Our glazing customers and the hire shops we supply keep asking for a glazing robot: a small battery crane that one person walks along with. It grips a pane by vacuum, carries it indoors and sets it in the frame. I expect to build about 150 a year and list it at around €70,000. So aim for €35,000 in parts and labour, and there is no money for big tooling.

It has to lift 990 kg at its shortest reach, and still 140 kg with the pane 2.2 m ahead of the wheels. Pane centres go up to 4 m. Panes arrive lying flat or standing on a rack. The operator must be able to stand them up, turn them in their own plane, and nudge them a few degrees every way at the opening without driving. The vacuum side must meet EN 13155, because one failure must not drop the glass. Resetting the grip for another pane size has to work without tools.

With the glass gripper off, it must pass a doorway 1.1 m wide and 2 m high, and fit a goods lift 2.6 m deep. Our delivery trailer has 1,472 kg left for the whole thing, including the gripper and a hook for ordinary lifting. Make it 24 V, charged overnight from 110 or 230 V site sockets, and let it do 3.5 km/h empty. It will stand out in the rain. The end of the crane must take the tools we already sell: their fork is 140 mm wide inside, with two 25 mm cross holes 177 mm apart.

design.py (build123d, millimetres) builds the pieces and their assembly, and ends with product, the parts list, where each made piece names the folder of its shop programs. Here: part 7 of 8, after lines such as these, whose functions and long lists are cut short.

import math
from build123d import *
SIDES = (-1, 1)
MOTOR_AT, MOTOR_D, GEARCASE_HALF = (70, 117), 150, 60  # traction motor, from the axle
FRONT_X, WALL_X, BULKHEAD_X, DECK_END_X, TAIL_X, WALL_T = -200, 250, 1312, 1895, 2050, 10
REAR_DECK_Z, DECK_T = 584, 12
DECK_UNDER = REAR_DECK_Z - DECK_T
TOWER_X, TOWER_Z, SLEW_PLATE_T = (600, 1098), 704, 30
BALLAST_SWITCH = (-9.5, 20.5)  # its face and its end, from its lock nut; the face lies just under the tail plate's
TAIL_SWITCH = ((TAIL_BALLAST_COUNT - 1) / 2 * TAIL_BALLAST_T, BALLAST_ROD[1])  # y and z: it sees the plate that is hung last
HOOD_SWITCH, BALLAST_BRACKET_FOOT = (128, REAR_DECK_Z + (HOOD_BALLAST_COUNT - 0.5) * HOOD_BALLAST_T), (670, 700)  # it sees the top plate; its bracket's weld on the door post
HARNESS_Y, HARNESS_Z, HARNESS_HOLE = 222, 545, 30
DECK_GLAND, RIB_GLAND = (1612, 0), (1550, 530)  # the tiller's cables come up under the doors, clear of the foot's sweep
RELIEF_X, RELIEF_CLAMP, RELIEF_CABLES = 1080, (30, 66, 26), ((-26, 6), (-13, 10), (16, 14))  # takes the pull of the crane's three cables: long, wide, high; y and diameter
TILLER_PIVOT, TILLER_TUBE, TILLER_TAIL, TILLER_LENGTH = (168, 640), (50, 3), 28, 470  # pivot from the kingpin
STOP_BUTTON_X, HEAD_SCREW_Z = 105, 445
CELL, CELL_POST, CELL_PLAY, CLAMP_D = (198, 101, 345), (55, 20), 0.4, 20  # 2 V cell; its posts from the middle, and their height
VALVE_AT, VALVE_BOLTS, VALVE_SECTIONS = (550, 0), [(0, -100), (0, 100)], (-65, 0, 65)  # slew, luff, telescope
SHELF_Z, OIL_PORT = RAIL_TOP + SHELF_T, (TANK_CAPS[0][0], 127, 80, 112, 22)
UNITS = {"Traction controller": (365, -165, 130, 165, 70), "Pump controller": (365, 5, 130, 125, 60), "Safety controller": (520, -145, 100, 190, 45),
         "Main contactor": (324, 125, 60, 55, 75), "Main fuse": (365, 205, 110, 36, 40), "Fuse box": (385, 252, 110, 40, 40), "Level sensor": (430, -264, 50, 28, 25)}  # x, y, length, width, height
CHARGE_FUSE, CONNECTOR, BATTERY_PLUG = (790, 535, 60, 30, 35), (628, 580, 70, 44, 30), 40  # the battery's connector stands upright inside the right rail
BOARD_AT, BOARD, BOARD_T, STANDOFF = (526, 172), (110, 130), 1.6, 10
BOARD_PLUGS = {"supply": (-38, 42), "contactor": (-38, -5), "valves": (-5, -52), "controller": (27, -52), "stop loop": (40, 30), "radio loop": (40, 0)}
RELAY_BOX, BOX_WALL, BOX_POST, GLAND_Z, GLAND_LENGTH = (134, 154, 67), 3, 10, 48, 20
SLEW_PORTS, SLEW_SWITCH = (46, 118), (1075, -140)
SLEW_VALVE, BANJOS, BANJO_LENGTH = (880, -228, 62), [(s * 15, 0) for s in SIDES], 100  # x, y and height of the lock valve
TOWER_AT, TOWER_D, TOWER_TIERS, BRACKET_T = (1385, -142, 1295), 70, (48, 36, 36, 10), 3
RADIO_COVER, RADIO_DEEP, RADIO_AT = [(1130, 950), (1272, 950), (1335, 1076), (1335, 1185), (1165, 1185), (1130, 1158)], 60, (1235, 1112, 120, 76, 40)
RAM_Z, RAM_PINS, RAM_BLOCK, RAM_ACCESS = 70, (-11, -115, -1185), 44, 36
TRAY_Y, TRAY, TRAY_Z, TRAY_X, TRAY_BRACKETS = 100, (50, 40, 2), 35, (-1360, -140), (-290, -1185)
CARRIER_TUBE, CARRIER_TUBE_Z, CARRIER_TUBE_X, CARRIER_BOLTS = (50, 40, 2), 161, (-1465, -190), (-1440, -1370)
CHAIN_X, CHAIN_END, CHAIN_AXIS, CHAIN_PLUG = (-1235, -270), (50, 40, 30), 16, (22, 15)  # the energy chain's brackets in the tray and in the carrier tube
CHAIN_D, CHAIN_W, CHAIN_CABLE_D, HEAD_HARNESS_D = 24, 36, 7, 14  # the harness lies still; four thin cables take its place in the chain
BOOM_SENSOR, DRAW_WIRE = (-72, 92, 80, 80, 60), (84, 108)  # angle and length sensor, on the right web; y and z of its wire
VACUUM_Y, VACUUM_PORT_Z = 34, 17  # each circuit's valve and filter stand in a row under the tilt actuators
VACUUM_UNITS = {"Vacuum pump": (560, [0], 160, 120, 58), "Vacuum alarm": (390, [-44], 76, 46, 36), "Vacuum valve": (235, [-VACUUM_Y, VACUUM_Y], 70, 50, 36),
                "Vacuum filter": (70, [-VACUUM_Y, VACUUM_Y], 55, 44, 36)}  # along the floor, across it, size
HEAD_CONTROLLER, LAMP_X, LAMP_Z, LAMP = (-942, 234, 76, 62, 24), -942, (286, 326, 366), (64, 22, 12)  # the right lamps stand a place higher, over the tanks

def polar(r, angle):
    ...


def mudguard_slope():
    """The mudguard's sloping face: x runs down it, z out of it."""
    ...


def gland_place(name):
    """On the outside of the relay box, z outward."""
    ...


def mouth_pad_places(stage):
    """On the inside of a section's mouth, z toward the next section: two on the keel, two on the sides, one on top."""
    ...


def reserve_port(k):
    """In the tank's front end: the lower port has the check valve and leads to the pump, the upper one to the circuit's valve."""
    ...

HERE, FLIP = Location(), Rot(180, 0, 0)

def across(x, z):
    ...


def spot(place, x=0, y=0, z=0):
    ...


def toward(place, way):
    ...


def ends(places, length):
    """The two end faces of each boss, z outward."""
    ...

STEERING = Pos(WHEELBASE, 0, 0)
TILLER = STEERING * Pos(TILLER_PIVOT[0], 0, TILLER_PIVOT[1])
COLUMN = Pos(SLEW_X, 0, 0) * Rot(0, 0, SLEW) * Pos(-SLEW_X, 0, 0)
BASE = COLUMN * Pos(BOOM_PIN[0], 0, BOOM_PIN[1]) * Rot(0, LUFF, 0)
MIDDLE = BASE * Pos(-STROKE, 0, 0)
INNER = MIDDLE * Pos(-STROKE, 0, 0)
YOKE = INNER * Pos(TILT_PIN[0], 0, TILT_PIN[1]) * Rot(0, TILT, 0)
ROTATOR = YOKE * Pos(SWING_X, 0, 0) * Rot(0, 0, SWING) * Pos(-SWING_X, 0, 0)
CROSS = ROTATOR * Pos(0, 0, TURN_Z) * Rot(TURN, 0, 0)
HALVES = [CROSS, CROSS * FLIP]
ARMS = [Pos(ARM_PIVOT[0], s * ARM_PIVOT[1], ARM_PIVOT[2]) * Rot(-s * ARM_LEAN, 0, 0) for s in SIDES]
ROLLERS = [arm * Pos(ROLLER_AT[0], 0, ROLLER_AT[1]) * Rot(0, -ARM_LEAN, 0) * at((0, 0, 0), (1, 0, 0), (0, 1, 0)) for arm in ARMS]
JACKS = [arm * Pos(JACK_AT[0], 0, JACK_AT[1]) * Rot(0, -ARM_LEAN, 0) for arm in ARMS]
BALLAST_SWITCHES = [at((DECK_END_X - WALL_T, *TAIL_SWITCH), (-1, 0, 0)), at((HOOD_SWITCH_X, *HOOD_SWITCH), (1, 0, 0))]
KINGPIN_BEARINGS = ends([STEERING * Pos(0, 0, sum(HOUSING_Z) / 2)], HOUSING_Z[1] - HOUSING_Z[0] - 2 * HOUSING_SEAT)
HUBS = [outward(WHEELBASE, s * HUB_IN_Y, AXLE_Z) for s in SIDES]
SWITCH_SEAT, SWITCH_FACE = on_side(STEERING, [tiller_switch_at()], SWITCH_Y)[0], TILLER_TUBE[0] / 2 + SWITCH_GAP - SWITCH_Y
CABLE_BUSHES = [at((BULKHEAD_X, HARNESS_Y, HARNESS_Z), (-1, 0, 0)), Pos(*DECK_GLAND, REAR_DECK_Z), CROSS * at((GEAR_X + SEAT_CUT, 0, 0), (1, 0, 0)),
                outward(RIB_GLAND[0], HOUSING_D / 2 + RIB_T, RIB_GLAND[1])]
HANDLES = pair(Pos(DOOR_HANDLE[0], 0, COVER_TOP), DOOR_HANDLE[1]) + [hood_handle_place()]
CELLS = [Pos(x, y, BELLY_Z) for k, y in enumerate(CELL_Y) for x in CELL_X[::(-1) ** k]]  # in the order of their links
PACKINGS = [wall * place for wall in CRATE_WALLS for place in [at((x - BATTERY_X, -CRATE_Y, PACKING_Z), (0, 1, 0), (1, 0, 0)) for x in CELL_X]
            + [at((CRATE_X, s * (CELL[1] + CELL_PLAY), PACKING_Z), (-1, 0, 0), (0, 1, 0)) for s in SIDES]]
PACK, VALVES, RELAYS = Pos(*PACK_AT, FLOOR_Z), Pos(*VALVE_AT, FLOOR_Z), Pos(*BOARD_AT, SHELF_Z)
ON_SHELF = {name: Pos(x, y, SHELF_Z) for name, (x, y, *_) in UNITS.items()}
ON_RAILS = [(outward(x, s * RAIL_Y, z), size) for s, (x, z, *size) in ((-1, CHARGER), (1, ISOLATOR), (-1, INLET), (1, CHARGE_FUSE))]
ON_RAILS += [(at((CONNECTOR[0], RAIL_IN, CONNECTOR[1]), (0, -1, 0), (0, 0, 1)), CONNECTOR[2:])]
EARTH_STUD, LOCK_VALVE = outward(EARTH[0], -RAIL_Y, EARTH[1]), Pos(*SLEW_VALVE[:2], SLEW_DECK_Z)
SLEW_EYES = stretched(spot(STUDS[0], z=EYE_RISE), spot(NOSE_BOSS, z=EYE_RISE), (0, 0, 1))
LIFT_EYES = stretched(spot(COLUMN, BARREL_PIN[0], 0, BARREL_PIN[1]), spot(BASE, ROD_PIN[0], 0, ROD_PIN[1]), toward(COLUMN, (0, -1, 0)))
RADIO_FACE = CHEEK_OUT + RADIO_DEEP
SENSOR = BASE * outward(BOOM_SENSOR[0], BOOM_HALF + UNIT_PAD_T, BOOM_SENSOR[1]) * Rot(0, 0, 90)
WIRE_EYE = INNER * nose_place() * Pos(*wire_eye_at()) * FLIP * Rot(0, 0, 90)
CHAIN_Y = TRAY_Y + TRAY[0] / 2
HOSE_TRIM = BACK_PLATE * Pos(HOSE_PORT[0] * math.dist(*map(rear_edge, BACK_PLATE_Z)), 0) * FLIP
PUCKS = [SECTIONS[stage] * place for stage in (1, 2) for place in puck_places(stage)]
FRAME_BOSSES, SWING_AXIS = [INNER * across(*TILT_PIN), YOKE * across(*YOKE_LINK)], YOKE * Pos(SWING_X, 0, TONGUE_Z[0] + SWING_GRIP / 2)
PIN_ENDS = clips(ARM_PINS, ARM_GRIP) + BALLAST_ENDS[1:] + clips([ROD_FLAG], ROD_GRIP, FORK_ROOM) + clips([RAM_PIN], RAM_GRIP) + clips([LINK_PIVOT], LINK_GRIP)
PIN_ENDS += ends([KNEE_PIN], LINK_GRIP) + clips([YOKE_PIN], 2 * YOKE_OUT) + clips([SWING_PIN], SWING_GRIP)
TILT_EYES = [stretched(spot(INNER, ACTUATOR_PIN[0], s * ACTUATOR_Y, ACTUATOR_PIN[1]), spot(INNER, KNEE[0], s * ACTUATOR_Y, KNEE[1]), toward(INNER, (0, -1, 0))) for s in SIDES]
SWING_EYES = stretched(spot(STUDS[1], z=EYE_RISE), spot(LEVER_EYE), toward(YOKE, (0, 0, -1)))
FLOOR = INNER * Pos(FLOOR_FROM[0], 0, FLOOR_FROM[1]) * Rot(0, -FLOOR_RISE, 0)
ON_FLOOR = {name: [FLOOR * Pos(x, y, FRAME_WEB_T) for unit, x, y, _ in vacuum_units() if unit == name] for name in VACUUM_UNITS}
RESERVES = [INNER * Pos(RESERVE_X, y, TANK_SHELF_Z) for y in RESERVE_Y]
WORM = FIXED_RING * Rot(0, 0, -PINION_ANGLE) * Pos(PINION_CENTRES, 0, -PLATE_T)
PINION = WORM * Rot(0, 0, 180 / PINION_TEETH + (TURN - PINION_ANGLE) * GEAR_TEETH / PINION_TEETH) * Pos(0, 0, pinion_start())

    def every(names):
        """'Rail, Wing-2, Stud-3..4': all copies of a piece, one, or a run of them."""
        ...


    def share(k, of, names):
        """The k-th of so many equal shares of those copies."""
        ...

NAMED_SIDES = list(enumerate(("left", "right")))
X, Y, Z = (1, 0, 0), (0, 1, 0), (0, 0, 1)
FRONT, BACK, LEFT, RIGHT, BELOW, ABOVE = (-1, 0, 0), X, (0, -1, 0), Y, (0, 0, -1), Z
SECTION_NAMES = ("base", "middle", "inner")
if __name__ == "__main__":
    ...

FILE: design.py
    # ==================================================================== order of assembly
    def put(names, way=None, travel=150, place=HERE):
        copies = [names] if isinstance(names, str) and names[0] == "@" else every(names)
        if isinstance(way, list):  # several moves, from its place outward
            return [{"put": copies, "path": [toward(place, move) for move in way]}]
        return [{"put": copies, **({"from": toward(place, way), "travel": travel} if way else {})}]

    def one_by_one(names, *how):
        return [step for copy in every(names) for step in put(copy, *how)]

    def sidewise(names, travel=150, place=HERE):
        """The first half of the copies from the left, the others from the right."""
        return [step for k, way in enumerate((LEFT, RIGHT)) for step in put(share(k, 2, names), way, travel, place)]

    def axially(names, places, travel=80, way=Z):
        """Each share of the copies along the axis of its place."""
        return [step for k, place in enumerate(places) for step in put(share(k, len(places), names), way, travel, place)]

    def capped(*numbers):
        return [step for k in numbers for name in ("End washer", "End bolt") for step in put(f"{name}-{k}", Z, 25, PIN_ENDS[k - 1])]

    def built(name, steps, way, travel=150, place=HERE):
        return [{"group": name, "steps": steps}] + put("@" + name, way, travel, place)

    chassis_steps = (  # the battery guides come first, and the rails stand against them
        put("Belly") + put("Battery guide", ABOVE) + put("Rail", ABOVE, 600) + put("Cross wall", ABOVE, 600) + put("Bulkhead", BACK) + put("Wing", ABOVE, 600) + put("Front plate", FRONT) + sidewise("Lashing eye-1..2")
        + put("Left skirt, Right skirt, Ledge", ABOVE, 600) + put("Mudguard", ABOVE, 400) + put("Sill, Slew plate, Hood peg", ABOVE, 300) + put("Gutter, Pedestal, Stud-1", ABOVE)
        + put("Deck rib", ABOVE, 400) + put("Rear deck", ABOVE) + put("Tail plate", BELOW, 450) + put("Left rear beam", LEFT, 300) + put("Right rear beam", RIGHT, 300)
        + put("Kingpin housing, Door post", ABOVE, 300) + put("Ballast bracket", RIGHT) + sidewise("Lashing eye-3..4") + sidewise("Arm lug, Lock lug")
        + put("Clinch nut-21..23", RIGHT, 30) + put("Clinch nut-24..26", LEFT, 30) + sidewise("Rail trim", 30) + put("Wall trim", BACK, 30)
        + axially("Cable bush-1..2", CABLE_BUSHES[:2], 15) + put("Cable bush-4", RIGHT, 15) + put("Oval cover", Z, 60, mudguard_slope()) + put("Oval screw", Z, 60, mudguard_slope()))
    carrier_steps = (
        put("Kingpin") + put("Carrier top", BELOW) + put("Carrier cheek", BELOW) + put("Rear axle", LEFT, 300) + put("Stop pin", ABOVE, 250)
        + [step for k, hub in enumerate(HUBS) for step in put(share(2 * k, 4, "Inner race, Outer race"), Z, 200, hub) + put(share(k, 2, "Rear hub"), Z, 200, hub)
           + put(share(2 * k + 1, 4, "Inner race, Outer race"), Z, 60, hub)] + sidewise("Hub circlip") + sidewise("Hub cap") + sidewise("Tyre-3..4, Rim-3..4", 250) + sidewise("Wheel bolt-9..16"))
    gear_steps = (
        put("Transaxle, Traction motor, Motor brake, Drive hub", BELOW, 350) + put("Axle shim", BELOW, 200) + sidewise("Axle bolt", 35) + sidewise("Tyre-1..2, Rim-1..2", 250) + sidewise("Wheel bolt-1..8")
        + axially("Bearing cup", KINGPIN_BEARINGS) + put("Bearing cone-1", BELOW, 80) + put("Kingpin seal-1", BELOW, 80) + built("carrier", carrier_steps, BELOW, 550)
        + put("Bearing cone-2", ABOVE) + put("Kingpin seal-2", ABOVE) + put("Kingpin key", BACK)
        + built("tiller foot", put("Tiller hub") + sidewise("Foot cheek") + put("Switch bracket", RIGHT) + put("Foot plate", ABOVE) + put("Stop button, Stop mushroom", ABOVE) + put("Ring nut-1", BELOW), ABOVE, 200)
        + put("Kingpin washer", ABOVE) + put("Kingpin nut", ABOVE)
        + built("tiller", put("Tiller tube") + put("Strut lug", LEFT) + put("Tiller head, Butterfly, Belly button", ABOVE) + sidewise("Tiller screw"), ABOVE, 200)
        + put("Tiller pin", LEFT) + put("Tiller shim", RIGHT, 30) + put("Tiller circlip, Tiller switch", RIGHT) + put("Strut tube, Strut rod", LEFT) + put("Strut screw", LEFT)
        + one_by_one("Tail ballast", BACK, 200) + put("Ballast rod", LEFT, 550) + capped(3) + put("End washer-11", LEFT, 25) + put("Handle bolt-1", LEFT, 25)
        + [step for k, way in enumerate((LEFT, RIGHT)) for step in built(f"take-up {k + 1}", put(f"Stack screw-{k + 1}") + put(f"Stack nut-{k + 1}", (0, -way[1], 0), 30), way, 40)]
        + one_by_one("Hood ballast", ABOVE, 200) + put("Ballast bolt", ABOVE, 200) + axially("Ballast switch", BALLAST_SWITCHES, 30))
    for k, side in NAMED_SIDES:
        arm, mine = ARMS[k], lambda names: share(k, 2, names)
        gear_steps += built(f"{side} stabiliser", put(mine("Arm top")) + put(mine("Lock bracket"), ABOVE, 60, arm) + put(mine("Arm boss"), BELOW, 200, arm) + put(mine("Arm side"), BELOW, 200, arm) + put(mine("Roller fork, Jack boss"), BELOW, 200, JACKS[k])
                            + put(mine("Arm bush")[:1], BELOW, 80, arm) + put(mine("Arm bush")[1:], ABOVE, 80, arm)
                            + put(mine("Roller"), BELOW, 150, JACKS[k]) + put(mine("Roller pin"), Z, 100, ROLLERS[k]) + put(mine("Roller shim"), BELOW, 30, ROLLERS[k]) + put(mine("Roller circlip"), BELOW, 30, ROLLERS[k])
                            + put(mine("Jack foot"), BELOW, 200, JACKS[k]) + put(mine("Jack nut"), ABOVE, 100, JACKS[k]), (0, SIDES[k], 0), 200, arm)
    gear_steps += axially("Arm pin", ARMS, 230) + capped(1, 2) + axially("Plunger body-1..2, Plunger pin-1..2", ARMS)
    BAY_X = (WALL_X + WALL_T + TOWER_X[0]) / 2  # the open bay under the hood
    TO_CONNECTOR = [[0, -80, 0], [0, 0, 45], [-130, 0, 0], [0, 0, 300]]
    inside_steps = (
        put("Valve bank", [[BAY_X - VALVE_AT[0], 0, 0], [0, 0, 600]]) + put("Pump block, Pump motor, Oil tank", ABOVE, 600) + put("Belly bolt", BELOW)
        + built("electrical plate", put("Shelf") + put(", ".join(UNITS) + ", Relay box, Shelf trim", ABOVE) + put("Relay board", ABOVE) + put("Unit screw, Board screw", ABOVE)
                + put("Relay lid", ABOVE) + put("Lid screw", ABOVE), [[0, 0, 30], [-70, 0, 0], [0, 0, 300]])
        + put("Shelf screw", ABOVE) + put("Charger, Mains inlet, Earth lug", LEFT) + put("Isolator, Charge fuse", RIGHT) + put("Handset pocket", ABOVE)
        + put("Battery socket, Battery plug", TO_CONNECTOR) + put("Rail screw-9..10", TO_CONNECTOR)
        + put("Rail screw-1..2, Rail screw-5..6, Earth bolt", LEFT) + put("Rail screw-3..4, Rail screw-7..8, Rail screw-11..12", RIGHT) + put("Handset, Handset stop", ABOVE)
        + put("Slew inner ring, Slew outer ring", ABOVE) + put("Ring screw", BELOW, 100) + put("Slew barrel, Slew rod", ABOVE) + put("Stud circlip-1", ABOVE)
        + put("Slew valve, Centre switch", ABOVE) + put("Banjo bolt", ABOVE) + put("Harness clamp", BELOW, 40) + put("Harness screw", BELOW, 60))
    # The battery is packed, clamped and linked on the bench, with every post in the open. It goes in last, as it is changed: a lift table raises it under the trestled crane, and it is plugged in
    crate_steps = (
        put("Battery floor") + put("Battery wall-1", ABOVE) + put("Battery wall-2", ABOVE, 400) + axially("Cell packing", PACKINGS, 30) + one_by_one("Battery cell", ABOVE, 400)
        + [step for k in (1, 2, 3) for step in built(f"clamp {k}", put(f"Battery clamp-{k}") + put(f"Clamp sleeve-{k}", LEFT, 420), ABOVE, 60)] + sidewise("Clamp bolt", 40))
    battery_steps = built("battery", crate_steps, BELOW, 400) + put("Battery bolt", BELOW, 40)
    hatch_steps = (
        put("Hatch") + put("Clinch nut-19..20", LEFT, 30) + put("Latch body, Latch knob", RIGHT, 60) + put("Ring nut-2", LEFT, 60))
    cover_steps = (
        built("left panel", put("Left panel") + put("Slew cover", ABOVE) + put("Clinch nut-1..4", RIGHT, 30), LEFT, 450)
        + built("right panel", put("Right panel") + put("Clinch nut-5..8, Clinch nut-17..18", LEFT, 30) + built("hatch", hatch_steps, RIGHT, 150) + put("Hinge shim", RIGHT)
                + put("Fixed leaf-5, Moving leaf-5", RIGHT) + put("Post screw-9..10, Leaf screw-9..10", RIGHT) + put("Latch cam", LEFT, 60) + put("Cam bolt", LEFT, 60), RIGHT, 450)
        + sidewise("Panel washer") + sidewise("Panel screw") + put("Top screw", ABOVE, 40))
    for k, side in NAMED_SIDES:
        out, mine = (0, SIDES[k], 0), lambda names: share(k, 2, names)
        cover_steps += built(f"{side} door", put(f"{side.title()} door") + put(mine("Clinch nut-9..16"), (0, -SIDES[k], 0), 30) + put(mine("Latch pad"), BELOW, 300) + put(mine("Handle-1..2"), ABOVE) + put(mine("Handle screw-1..4"), BELOW, 300)
                             + put(mine("Fixed leaf-1..4, Moving leaf-1..4"), out) + put(mine("Leaf screw-1..8"), out), out, 450)
    cover_steps += (
        sidewise("Post screw-1..8") + put("Plunger body-3..4, Plunger pin-3..4", ABOVE)
        + built("hood", put("Hood top") + put("Left hood cheek", LEFT) + put("Right hood cheek", RIGHT) + put("Hood lug", BELOW) + put("Handle-3", Z, 60, HANDLES[2]) + put("Handle screw-5..6", BELOW, 300, HANDLES[2]), ABOVE, 300))
    column_steps = (
        put("Column base") + put("Column cheek", ABOVE) + put("Back plate", BACK, 300, COLUMN) + sidewise("Front flange, Rear flange", 60, COLUMN) + sidewise("Doubler, Top doubler", 60, COLUMN) + sidewise("Pin pad", 60, COLUMN)
        + put("Column trim", Z, 30, HOSE_TRIM))
    pad_steps = [[step for n, (place, *layers) in enumerate(zip(mouth_pad_places(k), share(k, 2, "Keel shim, Wear shim"), share(k, 2, "Keel pad, Wear pad"))) for step in
                  one_by_one(layers, [(-150, 0, 0), toward(place, (0, 0, -150))], 150, BASE)
                  + put(share(2 * k + n, 4, "Keel screw") if n < 2 else share(3 * k + n - 2, 6, "Pad screw"), BELOW, 40, BASE * place)] for k in (0, 1)]
    shell_steps = [put(f"Left {name} shell") + put(f"Right {name} shell", RIGHT, 100, BASE) + put(f"Left {name} tail", BACK, 100, BASE) + put(f"Right {name} tail", RIGHT, 100, BASE) for name in SECTION_NAMES]
    for k in (0, 1):
        shell_steps[k + 1] += axially(f"Puck-{2 * k + 1}..{2 * k + 2}", PUCKS[2 * k:2 * k + 2], 30) + put(share(k, 2, "Shoe"), ABOVE, 60, BASE) + put(share(k, 2, "Shoe screw"), ABOVE, 40, BASE)
    boom_steps = (
        shell_steps[2] + put("Nose plate", FRONT, 100, BASE) + put("Tip plate", FRONT, 100, BASE) + put("Carrier arm", RIGHT, 100, BASE) + put("Wire eye", Z, 40, WIRE_EYE)
        + put("Ram rod, Ram stage, Ram barrel", BACK, 1200, BASE) + sidewise("Trunnion pin-3..4", 60, BASE) + sidewise("Trunnion screw-3..4", 60, BASE)
        + built("middle section", shell_steps[1] + put("Left band", LEFT, 100, BASE) + put("Right band", RIGHT, 100, BASE), BACK, 2600, BASE)
        + sidewise("Trunnion pin-1..2", 60, BASE) + sidewise("Trunnion screw-1..2", 60, BASE) + pad_steps[1]
        + built("base section", shell_steps[0] + put("Collar, Lifting pad", ABOVE, 200, BASE) + put("Lifting lug", ABOVE, 100, BASE) + put("Heel plate", BACK, 100, BASE) + put("Heel ear", BACK, 100, BASE) + put("Heel boss", LEFT, 200, BASE)
                + put("Keel strap", BELOW, 100, BASE) + put("Rod lug", BELOW, 100, BASE) + put("Lug tie", BELOW, 100, BASE) + put("Tray bracket, Sensor pad", RIGHT, 100, BASE) + sidewise("Main bush-1..2", 60, BASE)
                + put("Boom sensor", RIGHT, 100, BASE) + put("Sensor screw", RIGHT, 100, BASE) + put("Chain tray", ABOVE, 200, BASE) + put("Tray screw, Chain end-1", ABOVE, 200, BASE)
                + put("Chain screw-1..2", BELOW, 40, BASE), BACK, 1550, BASE)
        + put("Ram pin", RIGHT, 150, BASE) + capped(5) + pad_steps[0] + sidewise("Adjuster", 40, BASE) + sidewise("Adjuster nut", 40, BASE)
        + put("Holding valve-2", ABOVE, 150, BASE) + put("Valve screw-3..4", ABOVE, 150, BASE)
        + put("Carrier tube", RIGHT, 100, BASE) + put("Carrier bolt", RIGHT, 100, BASE) + put("Chain end-2", BACK, 120, BASE) + put("Chain screw-3..4", ABOVE, 40, BASE))
    crane_steps = (
        built("turntable", put("Turntable") + put("Nose boss", BELOW), ABOVE, 150) + put("Turntable screw, Slew pin", ABOVE) + put("Slew clip", FRONT, 60, COLUMN)
        + built("column", column_steps, ABOVE, 150) + put("Through screw, Column bolt", ABOVE, 60)
        + built("lift cylinder", put("Lift barrel, Lift gland, Lift rod") + axially("Main bush-3..4", ends([LIFT_EYES[0] * across(0, 0)], 0), 60) + put("Holding valve-1", Z, 100, LIFT_EYES[0])
                + put("Valve screw-1..2", Z, 100, LIFT_EYES[0]) + axially("Rod bush", ends([LIFT_EYES[1] * across(0, 0)], 0), 40), X, 400, LIFT_EYES[0])
        + put("Main shim-3..4", ABOVE, 200) + built("boom", boom_steps, ABOVE, 250, BASE) + put("Main shim-1..2", BACK, 100, BASE) + put("Main pin", RIGHT, 230, COLUMN)
        + put("Main shim-5..6", LEFT, 30, COLUMN) + put("Main washer", LEFT, 30, COLUMN) + put("Main bolt", LEFT, 30, COLUMN)
        + built("rod pin", put("Rod pin") + put("Actuator flag-2", RIGHT, 30, BASE), RIGHT, 130, BASE) + put("Flag screw-3", RIGHT, 30, BASE) + capped(4)
        + put("Tower bracket", LEFT, 100, COLUMN) + put("Bracket screw", LEFT, 100, COLUMN) + put("Tower base, Green tier, Red tier, Tower cap", ABOVE, 100) + put("Tower screw", BELOW, 60)
        + put("Radio standoff", RIGHT, 60, COLUMN) + built("radio", put("Radio cover") + put("Radio", LEFT, 100, COLUMN) + put("Radio screw", RIGHT, 60, COLUMN), RIGHT, 100, COLUMN) + put("Cover screw", RIGHT, 60, COLUMN))
    frame_steps = (
        put("Frame side-1") + put("Frame floor, Frame roof, Frame nose, Frame boss-1, Link boss", RIGHT, 200, INNER) + put("Frame side-2", RIGHT, 100, INNER) + put("Hoop", ABOVE, 100, INNER) + put("Tank shelf", RIGHT, 60, INNER)
        + put("Frame tie", BELOW, 150, INNER) + sidewise("Tie bolt", 40, INNER) + sidewise("Head bush-1..2", 60, INNER) + sidewise("Head bush-5..6", 60, INNER)
        + put("Vacuum pump", ABOVE, 300, INNER) + put("Vacuum alarm, Vacuum valve, Vacuum filter", ABOVE, 300, FLOOR) + put("Floor screw", ABOVE, 300, FLOOR)
        + sidewise("Green lamp, Red lamp", 60, INNER) + put("Head controller", LEFT, 60, INNER) + built("gauge block", put("Gauge block") + put("Gauge elbow", LEFT, 30, INNER), RIGHT, 60, INNER)
        + put("Lamp screw-1..6", LEFT, 60, INNER)
        + put("Lamp screw-7..10, Gauge screw", RIGHT, 60, INNER) + put("Gauge, Gauge dial", RIGHT, 60, INNER) + put("Reserve tank", RIGHT, 250, INNER) + put("Tank screw", BELOW, 30, INNER)
        + put("Jib tray", ABOVE, 100, INNER) + put("Jib screw", ABOVE, 100, INNER)
        + put("Tilt actuator, Tilt tube", FRONT, 1200, TILT_EYES[0][0]) + put("Spacer-1..4", BACK, 100, INNER) + built("actuator pin", put("Actuator pin") + put("Actuator flag-1", LEFT, 30, INNER), LEFT, 200, INNER))
    jib_steps = (
        put("Jib web-1") + put("Jib back, Jib belly, Jib tube", RIGHT, 150, INNER) + put("Jib web-2", RIGHT, 100, INNER) + sidewise("Jib disc", 60, INNER) + put("Hook", FRONT, 250, INNER)
        + put("Hook sleeve", LEFT, 150, INNER) + sidewise("Hook washer", 30, INNER) + put("Hook bolt", LEFT, 150, INNER) + put("Hook nut", RIGHT, 60, INNER) + sidewise("Jib cheek", 60, INNER)
        + put("Tool pin-3, Jib pin", LEFT, 200, INNER) + put("Handle bolt-2..3", LEFT, 30, INNER) + put("Tool shim-3..5", RIGHT, 40, INNER) + put("Linch pin-3..5, Linch ring-3..5", ABOVE, 200, INNER))
    rotator_steps = (
        put("Drive plate") + put("Spine", BACK, 100, ROTATOR) + put("Swing rib, Swing lever", BACK, 100, ROTATOR) + put("Swing boss", BELOW, 300, ROTATOR) + axially("Head bush-7..8", ends([SWING_AXIS], 0), 30)
        + built("gearmotor", put("Worm box, Worm motor, Worm shaft") + put("Pinion key", X, 30, PINION), BACK, 200, ROTATOR) + put("Worm screw", FRONT, 100, ROTATOR) + put("Gear inner ring, Gear ring", FRONT, 100, ROTATOR) + put("Gear screw", BACK, 200, ROTATOR)
        + put("Rotator driver", BACK, 200, ROTATOR) + put("Driver screw", BACK, 200, ROTATOR) + put("Pinion", FRONT, 100, ROTATOR) + put("Pinion circlip", FRONT, 30, ROTATOR))
    cross_steps = (
        built("beams", put("Hub plate") + put("Beam", FRONT, 100, CROSS) + put("Face plate", FRONT, 100, CROSS) + axially("Beam strip", HALVES, 650, LEFT)
              + axially("Manifold pad", HALVES) + axially("Manifold", HALVES) + axially("Manifold screw", HALVES) + put("Cable bush-3", BACK, 30, CROSS), FRONT, 100, CROSS)
        + put("Hub screw", FRONT, 150, CROSS))
    for k, half in enumerate(HALVES):
        mine = lambda names: share(k, 2, names)
        cross_steps += built(f"support {k + 1}", put(mine("Short sleeve")) + put(mine("Stem-5..6"), BELOW, 60, half), LEFT, 700, half)
        cross_steps += built(f"upright {k + 1}", put(mine("Long sleeve")) + put(mine("Short upright"), ABOVE, 60, half) + put(mine("Long upright"), BELOW, 60, half)
                             + put(mine("Upright strip-1..2"), ABOVE, 320, half) + put(mine("Upright strip-3..4"), BELOW, 320, half), LEFT, 450, half)
        for n, way in enumerate((ABOVE, BELOW), 2 * k + 1):
            cross_steps += built(f"holder {n}", put(f"Holder-{n}") + put(f"Stem-{n}", LEFT, 60, half), way, 300, half)
    head_steps = (
        built("head frame", frame_steps, ABOVE, 300, INNER) + put("Tool pin-1..2", LEFT, 200, INNER) + put("Tool shim-1..2", RIGHT, 40, INNER) + put("Linch pin-1..2, Linch ring-1..2", [(0, 0, 45), (0, 200, 0)], place=INNER)
        + built("yoke", put("Yoke side-1") + put("Tongue", RIGHT, 100, YOKE) + put("Yoke side-2", RIGHT, 100, YOKE) + put("Swing arm", ABOVE, 100, YOKE) + put("Guard, Stud-2", BELOW, 100, YOKE), FRONT, 750, YOKE)
        + built("tilt pin", put("Tilt pin") + put("Tilt flag", LEFT, 30, INNER), LEFT, 220, INNER) + put("Flag screw-1..2", LEFT, 60, INNER)
        + built("straight links", put("Frame boss-2") + sidewise("Straight link", 60, INNER) + sidewise("Head bush-3..4, Knee bush", 60, INNER), [(70, 0, 0), (0, 0, 200)], place=YOKE) + put("Yoke pin", LEFT, 220, INNER)
        + put("Spacer-5..6", ABOVE, 100, INNER) + put("Knee pin", RIGHT, 250, INNER) + sidewise("Curved link", 15, INNER) + put("Link pin", LEFT, 250, INNER) + capped(6, 7, 8, 9)
        + put("Swing actuator, Swing tube", [(0, 0, -33), (0, 15, 0), (0, 0, -250)], place=YOKE) + put("Stud circlip-2", BELOW, 30, YOKE)
        + built("rotator", rotator_steps, FRONT, 200, ROTATOR) + put("Swing pin, Lever pin", ABOVE, 300, YOKE) + put("Lever shim", BELOW, 30, YOKE) + put("Lever circlip", BELOW, 30, YOKE) + capped(10)
        + cross_steps + put("Star knob, End stop", BACK, 40, CROSS) + put("Ball stud, Pad socket, Pad plate, Pad seal", FRONT, 100, CROSS)
        + built("jib", jib_steps, ABOVE, 200, INNER) + put("Stow pin", LEFT, 220, INNER) + put("Tool shim-6", RIGHT, 40, INNER) + put("Linch pin-6, Linch ring-6", ABOVE, 250, INNER))

    # ==================================================================== cables and hoses
    def cable(d, finish, *legs):
        """A leg is a body, a place and the points that the cable passes there."""
        points = [(body, Vector(spot(place, *point))) for body, place, *run in legs for point in run]
        ways = [(b - a).normalized() for (_, a), (_, b) in zip(points, points[1:])]
        return {"d": d, "finish": finish, "through": [[body, list(point), list((before + after).normalized())] for (body, point), before, after in zip(points, ways[:1] + ways, ways + ways[-1:])]}

    def low(*run):
        return ("chassis", HERE, *run)

    def rising(place, x, y, z, rise=25):
        """Leaves a terminal, plug or port along its axis."""
        return [spot(place, x, y, z), spot(place, x, y, z + rise)]

    def post(cell, end):
        return rising(CELLS[cell], end * CELL_POST[0], 0, CELL[2] + CELL_POST[1], 20)

    def stud(place, size, k, of, rise=25):
        return rising(place, (k - (of - 1) / 2) * size[0] / (of + 0.5), size[1] / 2 - 14, size[2], rise)

    def plug(place, size, y=0, rise=20):
        return rising(place, size[0] / 2 - 16, y, size[2], rise)

    def port(name, k, end, y):
        """Leaves an end of the k-th such vacuum unit."""
        return [spot(ON_FLOOR[name][k], end * (VACUUM_UNITS[name][2] / 2 + out), y, VACUUM_PORT_Z) for out in (-4, 10)]

    def tank_port(k, n):
        return [spot(RESERVES[k] * Pos(reserve_port(n)), x) for x in (4, -6)]

    def out_of_box(name):
        """From a plug of the relay board through its gland."""
        gland = RELAYS * gland_place(name)
        return rising(RELAYS, *BOARD_PLUGS[name], STANDOFF + BOARD_T + 14, 8) + [spot(gland, z=z) for z in (-8, 0, GLAND_LENGTH, GLAND_LENGTH + 6)]

    def battery_lead(k, half):
        """Leaves the socket (half 0) forward, or the plug rearward."""
        place, (_, wide, high) = ON_RAILS[4]
        return [spot(place, SIDES[k] * 15, -SIDES[half] * (wide / 2 + out), high + BATTERY_PLUG / 2 if half else high / 2) for out in (0, 12)]

    def to_tiller(aside):
        """Through the bulkhead, the right deck rib and the deck."""
        (x, z), (gland, _) = RIB_GLAND, DECK_GLAND
        return [(BULKHEAD_X - 10, HARNESS_Y + aside, HARNESS_Z), (BULKHEAD_X + 20, HARNESS_Y + aside, HARNESS_Z), (1480, 170 + aside, 535), (x + aside, 75, z), (x + aside, 40, z),
                (x + 28, 4 + aside, z + 4), (gland - 2, aside, DECK_UNDER - 10), (gland, aside, REAR_DECK_Z + 10), (gland + 3, aside, 655), (gland + 26, aside, 691)]

    def to_ballast(rise):
        """From the safety controller, beside the tiller's cables, through the bulkhead."""
        return [*INPUTS[::-1], (590, -114, 544 + rise / 2), (608, -30, 516 + rise), (611, 70, 482 + rise), (620, 178, 469 + rise), (654, 231, 469 + rise), (740, HARNESS_Y + 8, 500 + 1.5 * rise),
                (1230, HARNESS_Y + 6, 505 + 1.5 * rise), *[(BULKHEAD_X + x, HARNESS_Y, HARNESS_Z + rise) for x in (-10, 20)]]

    TRACTION, PUMP, SAFETY, CONTACTOR, FUSE, BRANCH, LEVEL = [(ON_SHELF[name], unit[2:]) for name, unit in UNITS.items()]
    RED, BLUE, DARK, EARTHED = "#d8232e plastic", "#1d3fb0 plastic", "black rubber", "#9bc42a plastic"
    TERMINAL = {name: out_of_box(name) for name in BOARD_PLUGS}
    CRANE_BUS, INPUTS, OUTPUTS, SUPPLY = [plug(*SAFETY, (k - 1.5) * SAFETY[1][1] / 5)[::-1] for k in range(4)]  # into the safety controller's four plugs
    CLAMPED = [[(RELIEF_X + x, y, TOWER_Z - RELIEF_CLAMP[2] / 2) for x in (-25, -15, 15, 30)] for y, _ in RELIEF_CABLES]
    LINKS = [(post(k, way), post(k + 1, way if k % 3 == 2 else -way)) for k in range(len(CELLS) - 1) for way in [(-1) ** (k // 3)]]
    CHAIN_Z = TRAY_Z + TRAY[2] + CHAIN_AXIS, CARRIER_TUBE_Z + CARRIER_TUBE[1] / 2 - CARRIER_TUBE[2] - CHAIN_AXIS
    CHAIN_R, LOOP_X = (CHAIN_Z[1] - CHAIN_Z[0]) / 2, CARRIER_TUBE_X[1]
    CHAIN_PLUGS = [[(x - CHAIN_END[0] / 2 - CHAIN_PLUG[1] - out, CHAIN_Y, z) for out in (0, 10)] for x, z in zip(CHAIN_X, CHAIN_Z)]

    def in_chain(aside):
        y = CHAIN_Y + aside
        return [("base section", BASE, *[(CHAIN_X[0] + x, y, CHAIN_Z[0]) for x in (CHAIN_END[0] / 2, 40)]),
                ("middle section", MIDDLE, *[(LOOP_X + x, y, sum(CHAIN_Z) / 2 + z) for x, z in [(-20, -CHAIN_R), *[polar(CHAIN_R, a) for a in range(-90, 91, 45)], (-20, CHAIN_R)]]),
                ("inner section", INNER, *[(CHAIN_X[1] + x, y, CHAIN_Z[1]) for x in (40, CHAIN_END[0] / 2)])]

    HEAD_PLUGS = [(-920, -102, z) for z in (224, 244)]
    VALVE_PLUGS = [plug(valve, VACUUM_UNITS["Vacuum valve"][2:], rise=8) for valve in ON_FLOOR["Vacuum valve"]]
    ALARM_PLUG = plug(ON_FLOOR["Vacuum alarm"][0], VACUUM_UNITS["Vacuum alarm"][2:], rise=6)
    # Mains: inlet with its fuse, three cores to the charger, and earth to a stud of its own on the rail. The charger is cooled by its fins and the rail, and feeds the battery
    #   through the 40 A charge fuse on the battery's side of the isolator, so it charges with the crane switched off. While it has mains, its contact bars travel at the safety controller.
    # Rail 24 V, 250 A: twelve cells, connector, main fuse, isolator, contactor; 35 mm2 cables to the traction controller (three phases to its motor), the pump controller (two to its motor)
    #   and the fuse box, which has one feed from ahead of the contactor and one from behind it. The gel cells need no water and give off almost no gas; the doors' notch airs their room.
    # Rail 24 V, 40 A, behind the contactor: from the fuse box through the head harness (2 x 6 mm2) to the head controller's three bridges, which feed the two tilt actuators (13 A each)
    #   and the swing actuator (11 A) with their spring-applied brakes, and on, with CAN, to the rotator driver (15 A); end switches, Hall sensors and the encoder return in the motors' own cables.
    #   One head axis runs at a time. In the energy chain the harness is four chain cables, bent at 7.9 diameters: two single cores of 6 mm2, 2 x 1.5 mm2, and CAN.
    # Rail 24 V, 10 A, ahead of the contactor: through the same harness (2 x 1.5 mm2 and CAN) to the head controller's logic. Its outputs switch the vacuum pump (5 A),
    #   the two vacuum valves and the green lamps, and charge the vacuum alarm's cells; its inputs read the vacuum sensors.
    # Vacuum alarm, on its own cells: it reads each valve's dry contact by a lead of its own. While a pane is gripped, it sounds and lights both red lamps if a circuit or the supply fails.
    # Rail 24 V, 15 A, ahead of the contactor: from the fuse box to the relay board, which feeds the safety controller. That drives the three valve coils, each by its own two-core lead;
    #   reads the centre switch, the tiller switch, the two ballast switches, the level sensor and the charger's contact; and is linked by CAN with the two motor controllers, the tiller head and the radio,
    #   which passes the bus on to tower, boom sensor and both transducers. The traction controller drives the brake and reads the speed sensor.
    #   The handset commands boom, head and vacuum by radio, and shows the load. Upright or right down, the tiller leaves its switch: traction stops, and the brake closes.
    # Stop circuit: each of two channels runs from the relay board through the stop button, back, and through one of the radio's stop relays to the coil of a force-guided relay.
    #   The two relays' make contacts, in series, feed the controller's valve outputs and the contactor's coil, so a stop takes the power from every drive, and all brakes close.
    #   The safety controller reads their break contacts, and starts nothing until both have dropped and the handset has been armed again. The vacuum pump and valves stay live.
    cables = [
        *[cable(11, DARK, low(*a, [(p + q) / 2 + rise for p, q, rise in zip(a[1], b[1], (0, 0, 32))], *b[::-1])) for a, b in LINKS],
        cable(11, RED, low(*post(11, -1), (704, 176, 590), *battery_lead(1, 1)[::-1])),
        cable(11, DARK, low(*post(0, -1), (722, -110, 598), (704, -20, 584), (702, 120, 574), (690, 174, 567), *battery_lead(0, 1)[::-1])),
        cable(11, RED, low(*battery_lead(1, 0), (520, 222, 596), (430, 211, 580), *stud(*FUSE, 1, 2)[::-1])),
        cable(11, DARK, low(*battery_lead(0, 0), (566, 205, 568), (520, 120, 612), (480, 0, 640), (428, -88, 622), *stud(*TRACTION, 3, 5)[::-1])),
        cable(11, RED, low(*stud(*FUSE, 0, 2), (385, 215, 610), (500, 200, 640), (620, 180, 645), (668, 246, 640), (690, 325, 635), (745, 348, 625), stud(*ON_RAILS[1], 1, 2)[0])),
        cable(11, RED, low(stud(*ON_RAILS[1], 0, 2)[0], (790, 348, 655), (700, 330, 665), (668, 246, 662), (600, 190, 665), (480, 215, 672), (370, 205, 665), (318, 155, 625), *stud(*CONTACTOR, 0, 2)[::-1])),
        *[cable(11, RED, low(*stud(*CONTACTOR, k, 2), (322 + 24 * k, 170, 612), (338 + 24 * k, 228, 600), *stud(*BRANCH, k, 3, 40)[::-1])) for k in (0, 1)],
        cable(8, DARK, low(*stud(*PUMP, 1, 3), (360, 95, 630), (368, 200, 635), *stud(*BRANCH, 2, 3, 50)[::-1])),
        cable(11, RED, low(*stud(*CONTACTOR, 1, 2), (362, 90, 610), *stud(*PUMP, 2, 3)[::-1])),
        cable(11, RED, low(*stud(*PUMP, 2, 3), (410, -20, 600), *stud(*TRACTION, 4, 5)[::-1])),
        cable(11, DARK, low(*stud(*TRACTION, 3, 5), (378, -20, 605), *stud(*PUMP, 1, 3)[::-1])),
        *[cable(11, "#f58a1f plastic", low(*stud(*TRACTION, k, 5), (400, -60 + 14 * k, 650 - 8 * k), (520 - 16 * k, 35, 570), (520 - 16 * k, 45, 470), (440, 28 + 14 * k, 422), (370, 30 + 14 * k, 420), (255, 55 + 25 * k, 418),
                                           (160, 100 + 30 * k, 440), (MOTOR_AT[0], GEARCASE_HALF + 50 + 30 * k, 436))) for k in range(3)],
        *[cable(11, colour, low(*stud(*PUMP, 2 * k, 3), (440, 20, 590 + 14 * k), (490 + 16 * k, 5, 540), (490 + 16 * k, -5, 460), (470, -90 - 16 * k, 410), (400, -170 - 16 * k, 405), (350 + 40 * k, -185, 343)))
          for k, colour in enumerate((DARK, RED))],
        cable(6, DARK, low(*plug(*TRACTION, -8), (460, -100, 590), (540, -15, 560), (535, -10, 460), (430, -60, 432), (255, -100, 420), (130, -160, 380), (MOTOR_AT[0], -150, 350), (MOTOR_AT[0], -118, 345))),
        cable(9, DARK, low(*plug(*ON_RAILS[2], rise=15), (1150, -340, 520), (1040, -342, 600), (1000, -342, 648), plug(*ON_RAILS[0])[0])),
        cable(4, EARTHED, low(plug(*ON_RAILS[2])[0], (1185, -318, 490), (1225, -275, 470), (1250, -256, 478), spot(EARTH_STUD, 0, -7, 2))),
        cable(7, DARK, low(*plug(*ON_RAILS[0], rise=12), (900, -345, 650), (720, -335, 650), (668, -246, 646), (620, -175, 650), (470, -120, 640), *stud(*TRACTION, 3, 5)[::-1])),
        cable(7, RED, low(*plug(*ON_RAILS[0], rise=12), (900, -345, 662), (720, -335, 664), (668, -246, 660), (622, -150, 688), (622, 120, 692), (672, 205, 676), (686, 246, 651), (694, 300, 600),
                          (735, 325, 525), (790, 322, 518), *stud(*ON_RAILS[3], 0, 2, 15)[::-1])),
        cable(7, RED, low(*stud(*ON_RAILS[3], 1, 2, 15), (752, 326, 556), (744, 338, 596), stud(*ON_RAILS[1], 1, 2)[0])),
        cable(4, DARK, low(*plug(*ON_RAILS[0], rise=12), (900, -345, 639), (720, -335, 637), (674, -246, 634), (630, -195, 598), (580, -168, 566), *INPUTS)),
        cable(4, DARK, low(*plug(*LEVEL), (468, -252, 548), (530, -195, 562), *INPUTS)),
        cable(6, RED, low(*plug(*BRANCH, -8), (440, 272, 560), (460, 298, 548), (478, 297, 527), *TERMINAL["supply"][::-1])),
        cable(6, DARK, low(*plug(*BRANCH, -8), (455, 190, 560), (495, 115, 572), (536, 20, 584), *SUPPLY)),
        cable(6, DARK, low(*SUPPLY[::-1], (490, -50, 570), *plug(*PUMP, -8)[::-1])),
        cable(6, DARK, low(*plug(*PUMP, -8), (425, -90, 590), *plug(*TRACTION, -8)[::-1])),
        cable(5, DARK, low(*TERMINAL["contactor"], (502, 296, 540), (486, 276, 570), (440, 200, 572), (385, 180, 570), (350, 135, 572), (338, 110, 556), (338, 110, SHELF_Z + UNITS["Main contactor"][4] - 10))),
        cable(7, DARK, low(*TERMINAL["controller"], (572, 40, 532), (566, -25, 574), *SUPPLY)),
        cable(6, DARK, low(*TERMINAL["valves"], (548, 42, 540), (550, -10, 598), (548, -95, 590), *OUTPUTS)),
        *[cable(6, DARK, low(*OUTPUTS[::-1], (574 + 7 * k, -95, 566), (570 + 6 * k, -40 + 14 * k, 552), (562, -8 + 22 * k, 490), (563, -10 + 24 * k, 452), (580, 0.85 * y, 412),
                             *rising(VALVES, 34, y, 190, 12)[::-1])) for k, y in enumerate(VALVE_SECTIONS)],
        # The tiller's three cables run between battery and rail, rise under the doors, and cross to the foot over the kingpin's axis, where steering only twists them
        cable(7, DARK, low(*INPUTS[::-1], (596, -112, 556), (618, -30, 530), (624, 70, 496), (632, 170, 486), (662, 220, 488), (740, HARNESS_Y + 4, 500), (1230, HARNESS_Y + 4, 505), *to_tiller(0)),
              ("steering", STEERING, (0, 1, 702), (42, 8, 688), (62, 17, 640), (85, 19, 604), (130, 17, 595), (165, 4, 592)), ("tiller", TILLER, (15, 0, -26), (15, 0, 0), (15, 0, 60), (0, 0, TILLER_LENGTH - 45))),
        cable(5, DARK, low(*TERMINAL["stop loop"], (642, 168, 516), (654, 202, 510), (674, HARNESS_Y - 2, 508), (740, HARNESS_Y - 3, 508), (1230, HARNESS_Y - 3, 510), *to_tiller(-7)),
              ("steering", STEERING, (0, -6, 702), (42, -6, 688), (62, -8, 640), (70, -6, 604), (88, -2, 590), (STOP_BUTTON_X - 1, 0, 603), (STOP_BUTTON_X, 0, 618))),
        cable(4, DARK, low(*INPUTS[::-1], (594, -114, 548), (614, -30, 522), (618, 70, 488), (626, 174, 478), (658, 228, 480), (740, HARNESS_Y + 11, 500), (1230, HARNESS_Y + 11, 505), *to_tiller(7)),
              ("steering", STEERING, (0, 8, 703), (45, 24, 696), (100, 48, 672), (165, 74, 674), (194, 78, 681)), ("steering", HERE, *rising(SWITCH_SEAT, 0, 0, SWITCH_FACE + 30, 8)[::-1])),
        cable(4, DARK, low(*to_ballast(-7), (1480, TAIL_SWITCH[0], 530), (1780, *TAIL_SWITCH), *rising(BALLAST_SWITCHES[0], 0, 0, BALLAST_SWITCH[1])[::-1])),
        cable(4, DARK, low(*to_ballast(7), (1480, 170, 542), *[(RIB_GLAND[0], y, RIB_GLAND[1] + 7) for y in (75, 40)], (1576, 4, 542), *[(DECK_GLAND[0] - 7, 0, z) for z in (DECK_UNDER - 6, REAR_DECK_Z + 10)],
                           (1610, 45, 625), (1620, 105, 645), (1622, HOOD_SWITCH[0], 678), *rising(BALLAST_SWITCHES[1], 0, 0, BALLAST_SWITCH[1], 16)[::-1])),
        cable(5, DARK, low(*INPUTS[::-1], (640, -145, 660), (1000, -140, 660), (1055, -140, 662), (*SLEW_SWITCH, TOWER_Z - 22), (*SLEW_SWITCH, TOWER_Z - 10))),
        # Oil: pressure and return, the slew cylinder, the lift cylinder, the telescope
        *[cable(13, DARK, low((385 + 33 * k, 0, 376), (400 + 28 * k, -8 - 14 * k, 412 - 8 * k), (465, -30 - 20 * k, 380), (475, -35 - 20 * k, 280), (510, -35 - 20 * k, 240))) for k in (0, 1)],
        *[cable(11, DARK, low((608, -65, z), (656 - 14 * k, -80, z + 45), (650 - 14 * k, -125, 500), (656 - 12 * k, -160 + 6 * k, 575), (710, -200 + 14 * k, 628), (820 + x, -222, 640), *rising(LOCK_VALVE, x, 0, SLEW_VALVE[2] - BANJO_LENGTH, -25)[::-1]))
          for k, (z, (x, _)) in enumerate(zip((209, 246), BANJOS))],
        *[cable(11, DARK, ("chassis", LOCK_VALVE, (-36, 7 * s, 46), (-75, 7 * s + 4 * k, 42)), ("slew barrel", SLEW_EYES[0], (x - 8 - 22 * k, 0, 72), (x, 0, 35))) for k, (s, x) in enumerate(zip(SIDES, SLEW_PORTS))],
        *[cable(13, DARK, low((608, 0, z), (656 - 14 * k, 8 * s, z + 45), (655 - 14 * k, 8 * s - 5, 350), (655 - 14 * k, 8 * s - 10, 500), (662 - 14 * k, 8 * s - 12, 590), (760, 8 * s - 20, 645), (1080, 8 * s - 20, 650), (1160, 8 * s - 20, 735), (1290, 8 * s - 40, 765)),
                ("column", COLUMN, (1335, 8 * s - 60, 830), (1275, 8 * s - 45, 900), (1262, 20 * s, 1010)), ("lift barrel", LIFT_EYES[0], (100, 14 * s, 85), (154, 14 * s, 70))) for k, (z, s) in enumerate(zip((209, 246), SIDES))],
        *[cable(13, DARK, low((608, 65, z), (656 - 14 * k, 65 + 8 * s, z + 45), (655 - 14 * k, 68 + 8 * s, 350), (655 - 14 * k, 70 + 8 * s, 500), (662 - 14 * k, 66 + 8 * s, 590), (760, 8 * s + 50, 650), (1080, 8 * s + 20, 655), (1170, 8 * s + 20, 735), (1280, 8 * s + 30, 770)),
                ("column", COLUMN, (1315, 8 * s + 10, 835), (1268, 8 * s + 35, 905), (1285, 8 * s + 45, 1030), (1335, 12 * s, 1135), (1440, 12 * s, 1215), (1530, 14 * s, 1340)),
                ("base section", BASE, (70, 20 * s, 80), (45, 26 * s, 119), (9, 26 * s, 119))) for k, (z, s) in enumerate(zip((209, 246), SIDES))],
        # Crane harnesses: the stop loop and CAN to the radio, and CAN on to the signal tower, the transducers and the boom sensor; power and CAN along the boom to the head
        cable(6, DARK, low(*TERMINAL["radio loop"], (640, 118, 545), (636, 104, 625), (668, 50, 672), (760, -6, 678), (990, -26, 674), *CLAMPED[0], (1200, -10, 745), (1330, 0, 790)),
              ("column", COLUMN, (1350, -30, 880), (1276, -20, 930), (1254, 42, 1020), (1250, 56, 1085), (1255, 84, 1100), (1255, RADIO_FACE - RADIO_AT[4], 1100))),
        cable(10, DARK, low(*CRANE_BUS[::-1], (640, -130, 630), (800, -60, 672), (990, -14, 676), *CLAMPED[1], (1200, 0, 745), (1330, 10, 790)),
              ("column", COLUMN, (1350, -20, 880), (1280, -10, 930), (1262, 50, 1020), (1265, 62, 1090), (1275, 100, 1105), (1275, RADIO_FACE - RADIO_AT[4], 1112))),
        cable(6, DARK, ("column", COLUMN, (1225, RADIO_FACE - RADIO_AT[4], 1112), (1235, 50, 1105), (1265, -80, 1100), (1330, -125, 1140), (1382, -142, 1220), (1385, -142, TOWER_AT[2] - 30))),
        cable(6, DARK, ("column", COLUMN, (1205, RADIO_FACE - RADIO_AT[4], 1112), (1215, 55, 1115)),  # with a bight for the barrel's swing
              ("lift barrel", LIFT_EYES[0], (60, -25, 145), (95, -12, 190), (165, 0, 190), (190, 0, 155), (190, 0, 118))),
        cable(6, DARK, ("column", COLUMN, (1290, RADIO_FACE - RADIO_AT[4], 1130), (1300, 55, 1120), (1345, 20, 1122), (1450, 20, 1198), (1542, 55, 1315)),
              ("base section", BASE, (55, 120, 45), (15, 150, 90), (-40, 168, 112)), ("base section", HERE, *plug(SENSOR, BOOM_SENSOR[2:], rise=14)[::-1])),
        cable(5, DARK, ("base section", HERE, *plug(SENSOR, BOOM_SENSOR[2:], rise=14)), ("base section", BASE, (-72, 160, 148), (-60, 115, 192), (-25, 25, 208), (RAM_PINS[0], 0, 185), (RAM_PINS[0], 0, 168))),
        cable(1.5, "steel", ("base section", BASE, (BOOM_SENSOR[0] - BOOM_SENSOR[3] / 2, *DRAW_WIRE)), ("inner section", WIRE_EYE, (0, 0, 20))),  # the sensor's draw wire
        *[cable(CHAIN_D, "black plastic", *in_chain(s * (CHAIN_W - CHAIN_D) / 2)) for s in SIDES],
        *[cable(CHAIN_CABLE_D, DARK, *in_chain((k - 1.5) * (CHAIN_CABLE_D + 0.5))) for k in range(4)],
        cable(HEAD_HARNESS_D, DARK, low(*plug(*BRANCH, -8), (480, 235, 605), (640, 130, 672), (800, 30, 674), (990, 17, 674), *CLAMPED[2], (1200, 36, 750), (1330, 55, 795)),
              ("column", COLUMN, (1350, 20, 880), (1282, 10, 930), (1268, 10, 1030), (1330, 20, 1135), (1440, 26, 1215), (1528, 62, 1315)),
              ("base section", BASE, (62, 112, 40), (20, 112, 125), (-60, 98, 156), (-150, 86, 142), (-220, 84, 133), (-1240, 84, 125), (-1290, 85, 123), (-1320, 91, 113), (-1332, 104, 88),
               (-1320, 119, 63), *CHAIN_PLUGS[0][::-1])),
        cable(HEAD_HARNESS_D, DARK, ("inner section", INNER, *CHAIN_PLUGS[1], *[(x, CHAIN_Y, CHAIN_Z[1]) for x in (-1440, -1475)], (-1508, 127, 176), (-1521, 130, 209), (-1508, 133, 242), (-1470, 135, 255), (-1380, 132, 222),
                                     (-1250, 126, 194), (-1100, 122, 190), (-1058, 112, 191), (-1040, 89, 185), (-1035, 64, 175), (-1035, -70, 176), (-1028, -130, 182), (-985, -170, 202), (-935, -155, 220),
                                     (-920, -118, 224), HEAD_PLUGS[0])),
        # On the head, nothing crosses the room that the tilt actuators sweep
        cable(8, DARK, ("inner section", INNER, HEAD_PLUGS[1], (-910, -124, 248), (-872, -128, 258), (-842, -98, 268)), ("left actuator", TILT_EYES[0][0], (248, 39, -70), (248, 20, -70))),
        cable(8, DARK, ("inner section", INNER, HEAD_PLUGS[1], (-912, -122, 246), (-880, -122, 252), (-857, -80, 258)), ("right actuator", TILT_EYES[1][0], (266, 75, -70), (254, 38, -70), (248, 20, -70))),
        cable(6, DARK, ("inner section", INNER, HEAD_PLUGS[1], (-912, -118, 246), (-886, -118, 250), (-866, -80, 258), (-864, -35, 264), (-872, -10, 270)),
              ("inner section", HERE, plug(ON_FLOOR["Vacuum pump"][0], VACUUM_UNITS["Vacuum pump"][2:])[0])),
        cable(5, DARK, ("inner section", INNER, HEAD_PLUGS[1], (-930, -118, 246), (-985, -112, 250), (-1070, -92, 246), (-1115, -66, 243), (-1170, -56, 240), (-1225, -42, 237)), ("inner section", HERE, *VALVE_PLUGS[0][::-1])),
        cable(5, DARK, ("inner section", HERE, *VALVE_PLUGS[0], spot(FLOOR, VACUUM_UNITS["Vacuum valve"][0] + 19, 0, 58), *VALVE_PLUGS[1][::-1])),
        cable(5, DARK, ("inner section", INNER, HEAD_PLUGS[1], (-932, -114, 242), (-985, -106, 243), (-1040, -86, 241), (-1068, -60, 242)), ("inner section", HERE, *ALARM_PLUG[::-1])),
        *[cable(4, DARK, ("inner section", HERE, *ALARM_PLUG), ("inner section", INNER, (-1115, -38 + 14 * k, 243), (-1170, -34 + 40 * k, 240), (-1225, -32 + 60 * k, 237)), ("inner section", HERE, *VALVE_PLUGS[k][::-1]))
          for k in (0, 1)],
        cable(4, DARK, ("inner section", HERE, *ALARM_PLUG), ("inner section", INNER, (-1074, -60, 248), (-1048, -84, 258), (-1010, -100, 300), (-962, -102, 324), (LAMP_X, -90, LAMP_Z[1]))),
        cable(4, DARK, ("inner section", HERE, *ALARM_PLUG), ("inner section", INNER, (-1070, -20, 246), (-1046, 40, 250), (-1030, 80, 260), (-1012, 85, 320), (-985, 98, 358), (-958, 102, 366), (LAMP_X, 90, LAMP_Z[2]))),
        cable(4, DARK, ("inner section", INNER, HEAD_PLUGS[1], (-925, -108, 268), (LAMP_X, -100, 284), (LAMP_X, -90, LAMP_Z[0]))),
        cable(4, DARK, ("inner section", INNER, HEAD_PLUGS[0], (-928, -116, 218), (-965, -112, 188), (-985, -75, 180), (-985, 62, 180), (-983, 82, 186), (-975, 85, 215), (-950, 84, 280), (LAMP_X, 84, LAMP_Z[1] - LAMP[1] / 2))),
        # The rotator's cable and the vacuum hoses hang in a bight under the tilt pin, which gives them their slack for tilt and swing
        cable(8, DARK, ("inner section", INNER, HEAD_PLUGS[0], (-935, -126, 224), (-985, -120, 224), (-1080, -90, 224), (-1130, -85, 224), (-1380, -84, 240), (-1470, -84, 276), (-1505, -68, 269), (-1550, -44, 226), (-1650, -38, 200), (-1692, -42, 175)),
              ("yoke", YOKE, (55, -48, -35), (10, -52, -58), (-45, -56, -42)), ("rotator", ROTATOR, (-100, -66, -26), (-124, -98, -14), (-108, -124, 8), (-92, -144, 40), (-115, -160, 67))),
        # The swing actuator's cable passes the tilt axis in a loop, so that tilting takes none of its length
        cable(8, DARK, ("inner section", INNER, HEAD_PLUGS[0], (-935, -128, 220), (-985, -122, 212), (-1080, -90, 212), (-1130, -85, 210), (-1380, -86, 196), (-1560, -108, 85), (-1700, -118, 62), (-1755, -118, 62)),
              ("yoke", YOKE, (-18, -118, -10), (-26, -118, 35), (10, -122, 85), (110, -140, 170), (215, -152, 250)), ("swing actuator", SWING_EYES[0], (280, 0, -62), (255, 0, -62))),
        cable(8, DARK, ("rotator", ROTATOR, (-115, -160, 67), (-100, -142, -30), (-152, -72, -95), (-145, 60, -110)), ("rotator", WORM, (-35, 160, -51), (0, 160, -51))),
    ]
    # Each circuit has two opposite corner pads and one inner pad, so that the pane's centre lies within its triangle and no pad takes more than 0.45 of the weight if the other circuit fails
    INNER_RUN = [(-320, -125, 160), (-345, 150, 115)]
    PAD_RUNS = ({0: [(-330, -290, 170), (-352, -520, 140)], 2: [(-325, -140, 195), (-358, 70, 150), (-362, 210, -50), (-358, 500, -250)], 5: INNER_RUN},
                {3: [(-335, -290, 165), (-362, -440, 50), (-358, -560, -120)], 1: [(-325, -140, 195), (-350, 100, 170), (-352, 500, 200)], 4: INNER_RUN})
